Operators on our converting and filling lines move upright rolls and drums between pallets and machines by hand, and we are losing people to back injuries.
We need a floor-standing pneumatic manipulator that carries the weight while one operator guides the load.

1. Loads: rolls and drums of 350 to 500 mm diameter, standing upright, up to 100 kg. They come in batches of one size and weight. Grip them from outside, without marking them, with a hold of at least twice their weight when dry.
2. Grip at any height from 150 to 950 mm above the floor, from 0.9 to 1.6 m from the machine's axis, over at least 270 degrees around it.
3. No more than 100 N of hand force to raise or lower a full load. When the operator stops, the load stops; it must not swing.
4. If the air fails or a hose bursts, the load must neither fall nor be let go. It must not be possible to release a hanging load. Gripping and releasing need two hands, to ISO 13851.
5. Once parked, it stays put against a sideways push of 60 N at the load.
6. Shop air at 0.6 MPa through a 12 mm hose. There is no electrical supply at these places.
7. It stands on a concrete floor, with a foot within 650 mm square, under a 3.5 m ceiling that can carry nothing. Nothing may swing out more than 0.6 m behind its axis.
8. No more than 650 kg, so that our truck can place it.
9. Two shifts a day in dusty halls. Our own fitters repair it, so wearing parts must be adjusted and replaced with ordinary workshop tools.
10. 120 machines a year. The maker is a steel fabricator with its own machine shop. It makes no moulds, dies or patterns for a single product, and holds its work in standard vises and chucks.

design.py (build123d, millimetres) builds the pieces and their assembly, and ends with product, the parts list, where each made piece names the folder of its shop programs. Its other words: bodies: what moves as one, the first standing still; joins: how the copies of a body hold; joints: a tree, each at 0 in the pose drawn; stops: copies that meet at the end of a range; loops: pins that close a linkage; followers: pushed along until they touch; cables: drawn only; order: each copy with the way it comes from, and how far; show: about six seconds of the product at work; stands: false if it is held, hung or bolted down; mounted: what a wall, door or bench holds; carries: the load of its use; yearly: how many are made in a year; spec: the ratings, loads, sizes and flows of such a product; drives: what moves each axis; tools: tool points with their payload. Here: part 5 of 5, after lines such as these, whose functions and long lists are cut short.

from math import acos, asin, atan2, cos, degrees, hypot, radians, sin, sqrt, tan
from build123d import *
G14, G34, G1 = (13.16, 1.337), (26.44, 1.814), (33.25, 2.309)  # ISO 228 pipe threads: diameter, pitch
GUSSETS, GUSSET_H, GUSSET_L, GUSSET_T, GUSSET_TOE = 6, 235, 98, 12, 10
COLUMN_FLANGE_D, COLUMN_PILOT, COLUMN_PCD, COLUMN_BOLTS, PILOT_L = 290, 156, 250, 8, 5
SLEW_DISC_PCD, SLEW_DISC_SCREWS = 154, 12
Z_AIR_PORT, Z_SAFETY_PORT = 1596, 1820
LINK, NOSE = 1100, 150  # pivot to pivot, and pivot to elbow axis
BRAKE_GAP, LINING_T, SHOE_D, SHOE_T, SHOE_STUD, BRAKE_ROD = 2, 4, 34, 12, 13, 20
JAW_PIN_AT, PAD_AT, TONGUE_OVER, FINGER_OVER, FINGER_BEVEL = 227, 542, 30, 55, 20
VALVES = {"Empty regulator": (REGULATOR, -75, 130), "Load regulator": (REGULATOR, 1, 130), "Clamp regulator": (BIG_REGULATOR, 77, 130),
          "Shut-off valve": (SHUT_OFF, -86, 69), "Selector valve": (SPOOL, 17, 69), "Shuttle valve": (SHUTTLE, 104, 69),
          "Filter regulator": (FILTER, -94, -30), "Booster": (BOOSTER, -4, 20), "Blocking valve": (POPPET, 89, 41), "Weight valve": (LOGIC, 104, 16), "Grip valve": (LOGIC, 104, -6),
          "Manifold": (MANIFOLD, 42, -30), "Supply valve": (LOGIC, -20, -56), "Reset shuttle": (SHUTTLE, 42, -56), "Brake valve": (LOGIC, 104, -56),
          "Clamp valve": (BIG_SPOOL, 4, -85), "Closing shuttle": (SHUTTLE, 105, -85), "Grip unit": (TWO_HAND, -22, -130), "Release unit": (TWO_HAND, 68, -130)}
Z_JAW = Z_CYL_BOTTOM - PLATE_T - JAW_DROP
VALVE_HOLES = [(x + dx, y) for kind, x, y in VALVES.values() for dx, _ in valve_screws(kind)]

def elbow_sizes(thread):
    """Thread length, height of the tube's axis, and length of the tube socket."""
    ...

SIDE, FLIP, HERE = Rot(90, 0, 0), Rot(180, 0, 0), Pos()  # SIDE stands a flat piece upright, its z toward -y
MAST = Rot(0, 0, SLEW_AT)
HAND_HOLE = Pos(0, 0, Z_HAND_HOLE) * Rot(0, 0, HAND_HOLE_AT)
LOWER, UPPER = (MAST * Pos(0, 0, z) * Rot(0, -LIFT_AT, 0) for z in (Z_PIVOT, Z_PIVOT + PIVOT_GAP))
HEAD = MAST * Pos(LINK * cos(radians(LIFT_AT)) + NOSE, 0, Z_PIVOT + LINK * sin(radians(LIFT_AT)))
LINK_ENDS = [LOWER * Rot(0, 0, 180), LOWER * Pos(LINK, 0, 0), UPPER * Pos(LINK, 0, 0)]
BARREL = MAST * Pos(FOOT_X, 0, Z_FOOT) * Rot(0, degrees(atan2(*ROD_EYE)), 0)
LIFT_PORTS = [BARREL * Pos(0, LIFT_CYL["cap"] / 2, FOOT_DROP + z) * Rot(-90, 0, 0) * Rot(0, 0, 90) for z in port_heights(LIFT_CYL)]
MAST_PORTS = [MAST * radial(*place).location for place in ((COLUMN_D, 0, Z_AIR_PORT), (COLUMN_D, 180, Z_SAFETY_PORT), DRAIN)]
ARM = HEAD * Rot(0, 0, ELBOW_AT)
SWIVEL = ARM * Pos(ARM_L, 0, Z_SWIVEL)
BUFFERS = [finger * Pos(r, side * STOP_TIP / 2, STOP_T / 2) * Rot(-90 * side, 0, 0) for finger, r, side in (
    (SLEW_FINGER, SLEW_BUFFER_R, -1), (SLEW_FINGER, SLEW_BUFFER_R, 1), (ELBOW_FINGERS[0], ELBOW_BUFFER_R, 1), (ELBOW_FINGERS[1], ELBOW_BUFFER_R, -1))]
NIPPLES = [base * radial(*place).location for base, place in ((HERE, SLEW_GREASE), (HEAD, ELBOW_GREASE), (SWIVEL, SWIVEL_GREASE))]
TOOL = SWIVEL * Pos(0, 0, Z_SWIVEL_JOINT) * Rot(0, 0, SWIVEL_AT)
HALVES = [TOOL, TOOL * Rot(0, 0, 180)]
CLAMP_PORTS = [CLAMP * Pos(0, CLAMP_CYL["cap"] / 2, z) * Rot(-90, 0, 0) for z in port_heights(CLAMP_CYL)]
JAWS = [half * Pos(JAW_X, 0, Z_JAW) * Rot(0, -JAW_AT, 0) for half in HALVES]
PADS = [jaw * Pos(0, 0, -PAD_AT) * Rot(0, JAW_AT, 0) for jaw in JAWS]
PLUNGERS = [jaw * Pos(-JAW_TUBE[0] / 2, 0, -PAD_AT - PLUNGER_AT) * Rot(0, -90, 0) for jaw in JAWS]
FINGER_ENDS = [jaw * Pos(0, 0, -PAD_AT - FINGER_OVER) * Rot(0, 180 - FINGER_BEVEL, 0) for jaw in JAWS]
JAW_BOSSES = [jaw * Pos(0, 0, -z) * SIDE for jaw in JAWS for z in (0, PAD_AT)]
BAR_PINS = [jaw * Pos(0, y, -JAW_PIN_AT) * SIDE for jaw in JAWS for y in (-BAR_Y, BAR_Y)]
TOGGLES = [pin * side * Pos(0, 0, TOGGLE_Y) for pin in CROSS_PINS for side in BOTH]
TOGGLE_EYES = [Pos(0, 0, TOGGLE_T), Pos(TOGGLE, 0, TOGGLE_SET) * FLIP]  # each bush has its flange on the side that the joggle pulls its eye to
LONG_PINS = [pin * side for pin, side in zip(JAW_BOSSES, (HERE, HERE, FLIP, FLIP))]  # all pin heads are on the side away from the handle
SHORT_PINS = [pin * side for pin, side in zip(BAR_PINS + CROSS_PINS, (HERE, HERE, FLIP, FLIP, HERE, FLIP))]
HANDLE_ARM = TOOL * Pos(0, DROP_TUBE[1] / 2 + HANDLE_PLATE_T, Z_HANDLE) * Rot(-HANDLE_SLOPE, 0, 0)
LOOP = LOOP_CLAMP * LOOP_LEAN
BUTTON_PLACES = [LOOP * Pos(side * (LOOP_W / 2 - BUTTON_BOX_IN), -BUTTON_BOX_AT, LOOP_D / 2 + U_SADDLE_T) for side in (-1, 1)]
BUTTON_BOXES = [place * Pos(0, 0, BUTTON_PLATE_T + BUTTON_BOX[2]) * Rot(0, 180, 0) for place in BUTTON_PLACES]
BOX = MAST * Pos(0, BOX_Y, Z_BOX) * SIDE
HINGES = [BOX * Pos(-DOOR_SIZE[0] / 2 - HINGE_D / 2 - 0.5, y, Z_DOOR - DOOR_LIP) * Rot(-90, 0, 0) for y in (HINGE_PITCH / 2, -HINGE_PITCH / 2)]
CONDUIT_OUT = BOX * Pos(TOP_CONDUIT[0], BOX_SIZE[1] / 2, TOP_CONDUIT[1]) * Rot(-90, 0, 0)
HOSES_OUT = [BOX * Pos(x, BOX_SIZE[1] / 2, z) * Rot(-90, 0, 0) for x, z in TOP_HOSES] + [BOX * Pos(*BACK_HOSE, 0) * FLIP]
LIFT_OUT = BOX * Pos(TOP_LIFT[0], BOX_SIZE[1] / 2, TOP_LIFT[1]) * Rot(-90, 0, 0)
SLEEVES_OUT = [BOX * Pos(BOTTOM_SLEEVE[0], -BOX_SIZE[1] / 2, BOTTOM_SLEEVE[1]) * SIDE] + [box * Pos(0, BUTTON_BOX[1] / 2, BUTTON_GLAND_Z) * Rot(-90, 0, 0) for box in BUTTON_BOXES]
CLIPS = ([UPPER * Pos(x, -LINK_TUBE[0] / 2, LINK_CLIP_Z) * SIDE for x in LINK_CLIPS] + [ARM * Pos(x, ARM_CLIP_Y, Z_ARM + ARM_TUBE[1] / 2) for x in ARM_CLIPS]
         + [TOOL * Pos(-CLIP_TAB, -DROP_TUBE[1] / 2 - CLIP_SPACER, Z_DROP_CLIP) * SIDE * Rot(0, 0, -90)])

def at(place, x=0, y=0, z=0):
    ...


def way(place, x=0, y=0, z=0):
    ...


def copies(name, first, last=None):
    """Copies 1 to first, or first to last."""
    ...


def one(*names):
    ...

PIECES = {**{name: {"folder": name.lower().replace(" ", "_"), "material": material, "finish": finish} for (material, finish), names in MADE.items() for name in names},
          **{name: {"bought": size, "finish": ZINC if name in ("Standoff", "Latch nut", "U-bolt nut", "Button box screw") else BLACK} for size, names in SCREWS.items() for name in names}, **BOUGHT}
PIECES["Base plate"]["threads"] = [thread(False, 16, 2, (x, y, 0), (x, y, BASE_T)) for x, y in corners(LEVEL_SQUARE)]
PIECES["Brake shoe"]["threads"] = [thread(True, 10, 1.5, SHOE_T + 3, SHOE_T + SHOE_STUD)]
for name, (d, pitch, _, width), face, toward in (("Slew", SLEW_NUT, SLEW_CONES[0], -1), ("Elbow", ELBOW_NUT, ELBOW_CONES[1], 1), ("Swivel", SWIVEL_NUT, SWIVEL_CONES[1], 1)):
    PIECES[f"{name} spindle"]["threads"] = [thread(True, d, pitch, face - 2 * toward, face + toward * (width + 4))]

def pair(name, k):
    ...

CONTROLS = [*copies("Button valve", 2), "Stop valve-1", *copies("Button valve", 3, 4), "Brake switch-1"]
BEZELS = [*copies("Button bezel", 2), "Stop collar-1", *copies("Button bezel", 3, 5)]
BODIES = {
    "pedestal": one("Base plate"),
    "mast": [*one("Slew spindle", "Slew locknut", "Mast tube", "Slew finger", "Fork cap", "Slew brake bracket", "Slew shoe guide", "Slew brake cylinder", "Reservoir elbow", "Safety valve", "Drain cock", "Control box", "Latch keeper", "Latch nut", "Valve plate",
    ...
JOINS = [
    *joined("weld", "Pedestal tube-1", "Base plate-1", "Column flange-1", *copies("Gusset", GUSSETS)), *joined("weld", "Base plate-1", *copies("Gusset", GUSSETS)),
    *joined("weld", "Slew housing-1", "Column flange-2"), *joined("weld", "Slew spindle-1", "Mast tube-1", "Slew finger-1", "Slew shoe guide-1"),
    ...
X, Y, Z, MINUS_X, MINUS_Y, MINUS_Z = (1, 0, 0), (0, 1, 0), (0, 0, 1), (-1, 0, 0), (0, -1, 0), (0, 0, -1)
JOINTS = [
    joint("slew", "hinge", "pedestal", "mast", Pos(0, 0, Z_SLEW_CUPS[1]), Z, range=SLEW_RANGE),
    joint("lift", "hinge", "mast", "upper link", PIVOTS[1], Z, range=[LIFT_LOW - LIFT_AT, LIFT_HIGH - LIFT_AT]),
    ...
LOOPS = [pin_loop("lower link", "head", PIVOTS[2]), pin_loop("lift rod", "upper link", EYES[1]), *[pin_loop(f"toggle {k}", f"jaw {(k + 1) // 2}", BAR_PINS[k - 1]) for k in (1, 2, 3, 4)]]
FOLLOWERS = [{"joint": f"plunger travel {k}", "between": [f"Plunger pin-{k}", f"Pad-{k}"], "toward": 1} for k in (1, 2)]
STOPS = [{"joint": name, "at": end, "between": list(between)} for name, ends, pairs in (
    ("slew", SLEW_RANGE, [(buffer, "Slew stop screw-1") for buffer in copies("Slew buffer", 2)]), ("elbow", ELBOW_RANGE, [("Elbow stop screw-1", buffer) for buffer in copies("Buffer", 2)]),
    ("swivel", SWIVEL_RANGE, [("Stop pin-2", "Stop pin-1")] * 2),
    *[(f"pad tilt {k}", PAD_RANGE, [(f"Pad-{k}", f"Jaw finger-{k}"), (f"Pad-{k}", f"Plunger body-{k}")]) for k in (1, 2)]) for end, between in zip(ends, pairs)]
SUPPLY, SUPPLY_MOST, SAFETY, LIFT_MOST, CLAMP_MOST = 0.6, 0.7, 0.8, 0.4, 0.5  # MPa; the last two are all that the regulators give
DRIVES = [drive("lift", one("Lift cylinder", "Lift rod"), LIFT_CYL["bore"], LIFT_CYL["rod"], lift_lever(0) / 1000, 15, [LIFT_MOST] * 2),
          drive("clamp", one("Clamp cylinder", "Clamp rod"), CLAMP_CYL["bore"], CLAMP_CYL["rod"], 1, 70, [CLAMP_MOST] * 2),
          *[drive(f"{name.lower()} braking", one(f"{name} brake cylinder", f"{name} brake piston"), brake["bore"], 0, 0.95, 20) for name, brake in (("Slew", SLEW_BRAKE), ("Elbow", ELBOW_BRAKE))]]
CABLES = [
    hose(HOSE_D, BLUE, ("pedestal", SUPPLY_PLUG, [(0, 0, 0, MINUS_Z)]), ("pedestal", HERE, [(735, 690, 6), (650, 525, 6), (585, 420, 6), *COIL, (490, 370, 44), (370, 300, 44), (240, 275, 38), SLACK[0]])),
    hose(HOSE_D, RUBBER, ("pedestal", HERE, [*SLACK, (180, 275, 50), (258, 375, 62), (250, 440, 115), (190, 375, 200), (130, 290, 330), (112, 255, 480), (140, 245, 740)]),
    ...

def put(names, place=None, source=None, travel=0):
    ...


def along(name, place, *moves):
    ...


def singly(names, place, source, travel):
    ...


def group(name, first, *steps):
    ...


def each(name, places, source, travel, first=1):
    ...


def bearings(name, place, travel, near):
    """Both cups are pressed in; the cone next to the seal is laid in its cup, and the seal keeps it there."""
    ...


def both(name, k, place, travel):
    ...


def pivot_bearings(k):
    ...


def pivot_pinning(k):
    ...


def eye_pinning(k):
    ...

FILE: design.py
def pinning(kind, k, *washer):
    place = (LONG_PINS if kind == "Long" else SHORT_PINS)[k - 1]
    return [put(f"{kind} pin-{k}", place, Z, 120 if kind == "Long" else 90), *singly(washer, place, MINUS_Z, 30), put(f"{kind} pin nut-{k}", place, MINUS_Z, 30)]


def braking(name, k, place):
    return group(f"{name} brake", one(f"{name} brake cylinder", f"{name} brake piston"), put(f"Brake shoe-{k}", place, MINUS_Z, 20), put(f"Brake lining-{k}", place, MINUS_Z, 10))


def glands(name, places, box, first=1):
    """Each nut comes in through the open side of its box."""
    return [step for k, place in enumerate(places, first) for step in (put(f"{name} gland-{k}", place, Z, 20), along(f"{name} gland nut-{k}", box, [-25 * v for v in way(box.inverse() * place, z=1)], (0, 0, 220)))]


def jaw_building(k):
    jaw, pad = JAWS[k - 1], PADS[k - 1]
    return [
        group(f"jaw frame {k}", f"Cross bar-{2 * k - 1}", put(f"Left side bar-{k}", jaw, MINUS_Y, 100), put(f"Right side bar-{k}", jaw, Y, 100), put(f"Cross bar-{2 * k}", jaw, MINUS_Z, 100),
              put(f"Jaw tongue-{k}", jaw, Z, 20), put(f"Jaw finger-{k}", jaw, MINUS_Z, 20), put(f"Finger cap-{k}", jaw, MINUS_Z, 20), put(pair("Jaw boss", k), jaw, Y, 80),
              *both("Bar sleeve", 2 * k - 1, BAR_PINS[2 * k - 2], 35), *both("Bar sleeve", 2 * k, BAR_PINS[2 * k - 1], 35)),
        group(f"pad {k}", f"Pad-{k}", put(pair("Pad lug", k), pad, X, 20), put([f"Pad facing-{k}", *pair("Wing facing", k)], pad, MINUS_X, 60)),
        *[group(f"toggle {n}", f"Toggle link-{n}", *each("Toggle bush", [TOGGLES[n - 1] * eye for eye in TOGGLE_EYES], Z, 20, 2 * n - 1)) for n in (2 * k - 1, 2 * k)],
        group(f"jaw {k}", f"@jaw frame {k}", *[step for n in (2 * k - 1, 2 * k) for step in both("Jaw bush", n, JAW_BOSSES[n - 1], 35)],
              put(f"Vent screw-{k}", FINGER_ENDS[k - 1], Z, 20), put([f"Plunger body-{k}", f"Plunger pin-{k}"], PLUNGERS[k - 1], Z, 60), put(f"Plunger nut-{k}", PLUNGERS[k - 1], Z, 60),
              put(f"@pad {k}", pad, MINUS_X, 150), *pinning("Long", 2 * k),
              *[step for n in (2 * k - 1, 2 * k) for step in (put(f"@toggle {n}", TOGGLES[n - 1], MINUS_X, 120), *pinning("Short", n))]),
    ]


def button_building(k):
    place = BUTTON_PLACES[k - 1]
    return [group(f"button shell {k}", f"Button box-{k}", *glands("Sleeve", [SLEEVES_OUT[k]], BUTTON_BOXES[k - 1], k + 1)),
            group(f"button box {k}", f"Button plate-{k}", put(CONTROLS[3 * k - 3:3 * k], place, Z, 40), put(BEZELS[3 * k - 3:3 * k] + one("Stop button") * (k == 1), place, MINUS_Z, 40),
                  put(f"@button shell {k}", place, Z, 50), put(copies("Button box screw", 4 * k - 3, 4 * k), place, Z, 20))]


ORDER = [
    group("pedestal", "Base plate-1", put("Pedestal tube-1", HERE, Z, 50), put(copies("Gusset", GUSSETS), HERE, Z, 600), put("Column flange-1", HERE, Z, 50)),
    put("@pedestal"), put(copies("Floor anchor", 8), HERE, Z, 50), *[step for k in (1, 2, 3, 4) for step in (group(f"leveller {k}", f"Levelling screw-{k}", put(f"Levelling nut-{k}", HERE, MINUS_Z, 50)), put(f"@leveller {k}", HERE, Z, 50))],
    put("Hand hole cover-1", HAND_HOLE, X, 30), put(copies("Cover screw", 2), HAND_HOLE, X, 25),
    put("Column dowel-1", HERE, Z, 30),
    group("slew housing", "Slew housing-1", put("Column flange-2", HERE, MINUS_Z, 40)),
    group("mast", "Slew spindle-1", put("Mast tube-1", MAST, Z, 30), put("Mast plate-1", MAST, Z, 30), put("Slew finger-1", MAST, MINUS_X, 30), put(copies("Cylinder bracket", 2), MAST, MINUS_X, 50),
          put(one("Slew brake bracket", "Slew shoe guide"), MAST, X, 50), put(copies("Box saddle", 2), MAST, MINUS_Y, 50)),
    group("slew", "@slew housing", *bearings("Slew", HERE, 120, 2), put("Slew disc-1", HERE, Z, 30), put(copies("Disc screw", SLEW_DISC_SCREWS), HERE, Z, 30),
          put("Slew stop spacer-1", HERE, Z, 10), put("Slew stop screw-1", HERE, Z, 40), put("Slew stop nut-1", HERE, MINUS_Z, 25), put("@mast", HERE, Z, 260),
          put("Slew cone-1", HERE, MINUS_Z, 120), put("Slew locknut-1", HERE, MINUS_Z, 80)),
    put("@slew", HERE, Z, 50), *singly(copies("Column screw", COLUMN_BOLTS), HERE, Z, 70), *singly(copies("Column nut", COLUMN_BOLTS), HERE, MINUS_Z, 35),
    braking("Slew", 1, MAST), put("@Slew brake", MAST, X, 100), put(copies("Slew brake screw", 4), MAST, Z, 35),
    *[put(name, place, Z, 30) for name, place in zip(one("Reservoir elbow", "Safety valve", "Drain cock"), MAST_PORTS)], *each("Slew buffer", BUFFERS[:2], Z, 15),
    group("fork", "Mast plate-2", put(copies("Fork cheek", 2), MAST, Z, 30), put("Fork cap-1", MAST, Z, 30)),
    put(copies("Fork dowel", 2), MAST, Z, 30), put("@fork", MAST, Z, 40), put(copies("Fork screw", 4), MAST, Z, 75), *singly(copies("Fork nut", 4), MAST, MINUS_Z, 35),
    group("lower link", "Lower link-1", put(["Pivot boss-1", "Pivot boss-3"], MAST, Y, 120), *each("Link cap", LINK_ENDS[:2], X, 30), *pivot_bearings(1), *pivot_bearings(3)),
    group("upper link", "Upper link-1", put(["Pivot boss-2", "Pivot boss-4"], MAST, Y, 120), put("Link cap-3", UPPER, X, 30), put(copies("Lever plate", 2), UPPER, MINUS_X, 150), *pivot_bearings(2), *pivot_bearings(4)),
    put("@lower link", LOWER, X, 160), *pivot_pinning(1), put("@upper link", UPPER, MINUS_X, LINK + 250), *pivot_pinning(2),
    group("lift cylinder", one("Lift cylinder", "Lift rod"), put("Lift rod nut-1", BARREL, Z, 90), put("Rod eye-1", BARREL, Z, 70), put(one("Silencer", "Air fuse"), BARREL, Y, 30)),
    put("@lift cylinder", MAST, MINUS_X, 200), *eye_pinning(1), *eye_pinning(2),
    group("head", "Head housing-1", put("Head back-1", HEAD, MINUS_X, 30), put(copies("Head ear", 2), HEAD, MINUS_X, 80), put(copies("Elbow finger", 2), HEAD, MINUS_Z, 30),
          put(one("Elbow brake bracket", "Elbow shoe guide"), HEAD, MINUS_Y, 50)),
    group("outer arm", "Arm tube-1", put("Arm cap-1", ARM, MINUS_X, 20), put("Tip boss-1", ARM, X, 20), put(one("Tip cap", "Elbow flange"), ARM, Z, 20), put("Tip flange-1", ARM, MINUS_Z, 20)),
    group("elbow hub", "Elbow hub-1", put("Elbow spindle-1", ARM, MINUS_Z, 280)),
    group("arm on spindle", "@outer arm", put("@elbow hub", ARM, Z, 30), put("Elbow disc-1", ARM, Z, 250), put(copies("Elbow bolt", 6) + copies("Elbow screw", 2), ARM, Z, 90), put(copies("Elbow nut", 6), ARM, MINUS_Z, 40),
          put("Stop spacer-1", ARM, Z, 10), put("Elbow stop screw-1", ARM, Z, 35), put("Elbow stop nut-1", ARM, MINUS_Z, 20)),
    group("head cap", "Head cap-1", put("Cap ring-1", HEAD, MINUS_Z, 15)),
    group("elbow", "@head", *each("Buffer", BUFFERS[2:], Z, 15), *bearings("Elbow", HEAD, 60, 1), put("@arm on spindle", HEAD, MINUS_Z, 260), put("Elbow cone-2", HEAD, Z, 60),
          put("Elbow locknut-1", HEAD, Z, 40), put("@head cap", HEAD, Z, 40)),
    put("@elbow", HEAD, X, 200), *pivot_pinning(3), *pivot_pinning(4),
    braking("Elbow", 2, HEAD), put("@Elbow brake", HEAD, MINUS_Y, 120), put(copies("Elbow brake screw", 4), HEAD, Z, 40),
    *[group(f"swivel leaf {k}", f"Swivel leaf-{k}", put(f"Swivel lining-{k}", half, MINUS_X, 20)) for k, half in enumerate(HALVES, 1)],
    group("swivel hub", "Swivel hub-1", put("Swivel spindle-1", TOOL, MINUS_Z, 180), put("Stop pin-2", TOOL, Z, 30)),
    group("swivel", "Swivel housing-1", put("Stop pin-1", SWIVEL, MINUS_Z, 40), *bearings("Swivel", SWIVEL, 60, 1), put("@swivel hub", SWIVEL, MINUS_Z, 160),
          put("Swivel cone-2", SWIVEL, Z, 60), put("Swivel locknut-1", SWIVEL, Z, 40),
          *[step for k, half in enumerate(HALVES, 1) for step in (put(f"@swivel leaf {k}", half, X, 40), put(pair("Leaf screw", k), half, Z, 40))]),
    put("@swivel", SWIVEL, MINUS_Z, 30), put(copies("Swivel bolt", 6), SWIVEL, Z, 90), *singly(copies("Swivel nut", 6), SWIVEL, MINUS_Z, 52), *each("Grease nipple", NIPPLES, Z, 10),
    group("drop tube", "Top plate-1", put("Drop tube-1", TOOL, Z, 20), put("Drop flange-1", TOOL, Z, 20)),
    group("bottom plate", "Bottom plate-1", put(copies("Jaw lug", 4), TOOL, MINUS_Z, 20)),
    *jaw_building(1), *jaw_building(2),
    group("clamp", "@bottom plate", put(one("Clamp cylinder", "Clamp rod"), TOOL, Z, 300), put(copies("Cylinder screw", 5, 8), TOOL, MINUS_Z, 45), put(copies("Post", 4), TOOL, Z, 30), put(copies("Post screw", 5, 8), TOOL, MINUS_Z, 45),
          put("@drop tube", TOOL, Z, 30), put(copies("Cylinder screw", 4) + copies("Post screw", 4), TOOL, Z, 45), put(one("Clamp elbow", "Holding valve", "Part sensor"), TOOL, Y, 30),
          put("Clamp rod nut-1", TOOL, MINUS_Z, 80), put("Crosshead-1", TOOL, MINUS_Z, 60),
          *[step for k in (1, 2) for step in (put(f"@jaw {k}", TOOL, MINUS_Z, 250), *pinning("Long", 2 * k - 1), *pinning("Short", k + 4, f"Pin washer-{k}"))]),
    put("@clamp", TOOL, MINUS_Z, 30), *singly(copies("Drop screw", 4), TOOL, MINUS_Z, 50),
    group("handle arm", "Handle plate-2", put("Handle arm-1", TOOL, Y, 20), put("Loop seat-1", HANDLE_ARM, Y, 20)),
    put("@handle arm", TOOL, Y, 50), put("Handle plate-1", TOOL, MINUS_Y, 30), put(copies("Handle bolt", 4), TOOL, MINUS_Y, 150), *singly(copies("Handle nut", 4), TOOL, Y, 25),
    put("Handle loop-1", HANDLE_ARM, Y, 40), put("Loop cap-1", HANDLE_ARM, Y, 30), put(copies("Loop screw", 4) + copies("Loop cross screw", 2), HANDLE_ARM, Y, 60),
    *[step for k in (1, 2) for step in (*button_building(k), put(pair("U-bolt", k), LOOP, MINUS_Z, 60), put(pair("U-bolt saddle", k), LOOP, Z, 40), put(f"@button box {k}", LOOP, Z, 40),
                                        put(copies("U-bolt nut", 4 * k - 3, 4 * k), LOOP, Z, 20))],
    group("box shell", "Control box-1", put("Latch keeper-1", BOX, Z, 40), put(copies("Hinge pin half", 2), BOX, MINUS_X, 20)),
    group("box", "@box shell", put(copies("Standoff", 4), BOX, MINUS_Z, 20), along("Latch nut-1", BOX, (0, 0, -10), (-40, 0, 0), (0, 0, 40)), *glands("Conduit", [CONDUIT_OUT], BOX), *glands("Hose", HOSES_OUT, BOX),
          *glands("Lift", [LIFT_OUT], BOX), *glands("Sleeve", SLEEVES_OUT[:1], BOX)),
    put("@box", BOX, Z, 30), put(copies("Box screw", 4), BOX, Z, 220),
    group("valve plate", "Valve plate-1", put(one(*VALVES), BOX, Z, 30), put(copies("Valve screw", len(VALVE_HOLES)), BOX, Z, 60)),
    along("@valve plate", BOX, (0, 0, 30), (-13, 0, 0), (0, 0, 200)), put(copies("Plate screw", 4), BOX, Z, 200),
    group("door", "Box door-1", put(copies("Hinge eye half", 2), BOX, MINUS_X, 20)),
    {**along("@door", BOX, (0, 25, 0), (0, 0, 100)), "turn": {"at": at(HINGES[0]), "axis": way(BOX, y=-1), "angle": 90}}, put("Wing screw-1", BOX, Z, 30),
    *[step for k, place in enumerate(CLIPS[:-1], 1) for step in (put(f"Conduit clip-{k}", place, Z, 30), put(f"Clip screw-{k}", place, Z, 20))],
    *singly(["Clip spacer-1", "Conduit clip-5", "Long clip screw-1"], CLIPS[-1], Z, 30),
    {"put": [*copies("Loop tie", 2), "Hose tie-1"], "in_place": "tied"}, put("Supply plug-1", HERE, Z, 30),
]

product = {
    "name": "Pneumatic balancing manipulator, 100 kg",
    "yearly": 120,
    "pieces": PIECES,
    "bodies": BODIES,
    "joins": JOINS,
    "joints": JOINTS,
    "loops": LOOPS,
    "followers": FOLLOWERS,
    "stops": STOPS,
    "drives": DRIVES,
    "tools": [{"on": "Bottom plate-1", "at": at(TOOL, z=Z_JAW - PAD_AT), "payload_kg": 100}],
    "carries": [{"on": copies("Pad", 2), "newtons": 1000}],
    "cables": CABLES,
    "order": ORDER,
    "show": [
        {"move": {"lift": -14, "elbow": -25, "swivel": -35}, "seconds": 1.2},
        {"move": {"clamp": 75, "pad tilt 1": 16, "pad tilt 2": 16}, "seconds": 0.8},
        {"move": {"lift": 24}, "seconds": 1.2},
        {"move": {"slew": -75, "elbow": -85, "swivel": 60}, "seconds": 1.8},
        {"move": {"lift": -5, "slew braking": BRAKE_GAP, "elbow braking": BRAKE_GAP}, "seconds": 1},
        {"move": {"clamp": 0, "pad tilt 1": 0, "pad tilt 2": 0}, "seconds": 0.8},
    ],
    "stands": False,
    "mounted": ["Base plate-1", *copies("Floor anchor", 8)],
    "spec": {
        "grams": 560000,
        "loads": [{"in": "Mast tube-1", "bar": 10 * SAFETY}, *[{"in": name, "bar": 10 * SUPPLY_MOST} for name in one("Lift cylinder", "Clamp cylinder")]],
        "flows": [{"of": "air", "bar": 10 * SUPPLY, "in": at(elbow, elbow_sizes(size)[2] - 2, 0, elbow_sizes(size)[1]), "out": room, "bore": 4} for elbow, size, room in (
            (MAST_PORTS[0], G14, at(MAST, z=Z_AIR_PORT)), (LIFT_PORTS[1], G1, at(LIFT_PORTS[1], z=-48)), (CLAMP_PORTS[1], G34, at(CLAMP_PORTS[1], z=-48)))],
    },
}
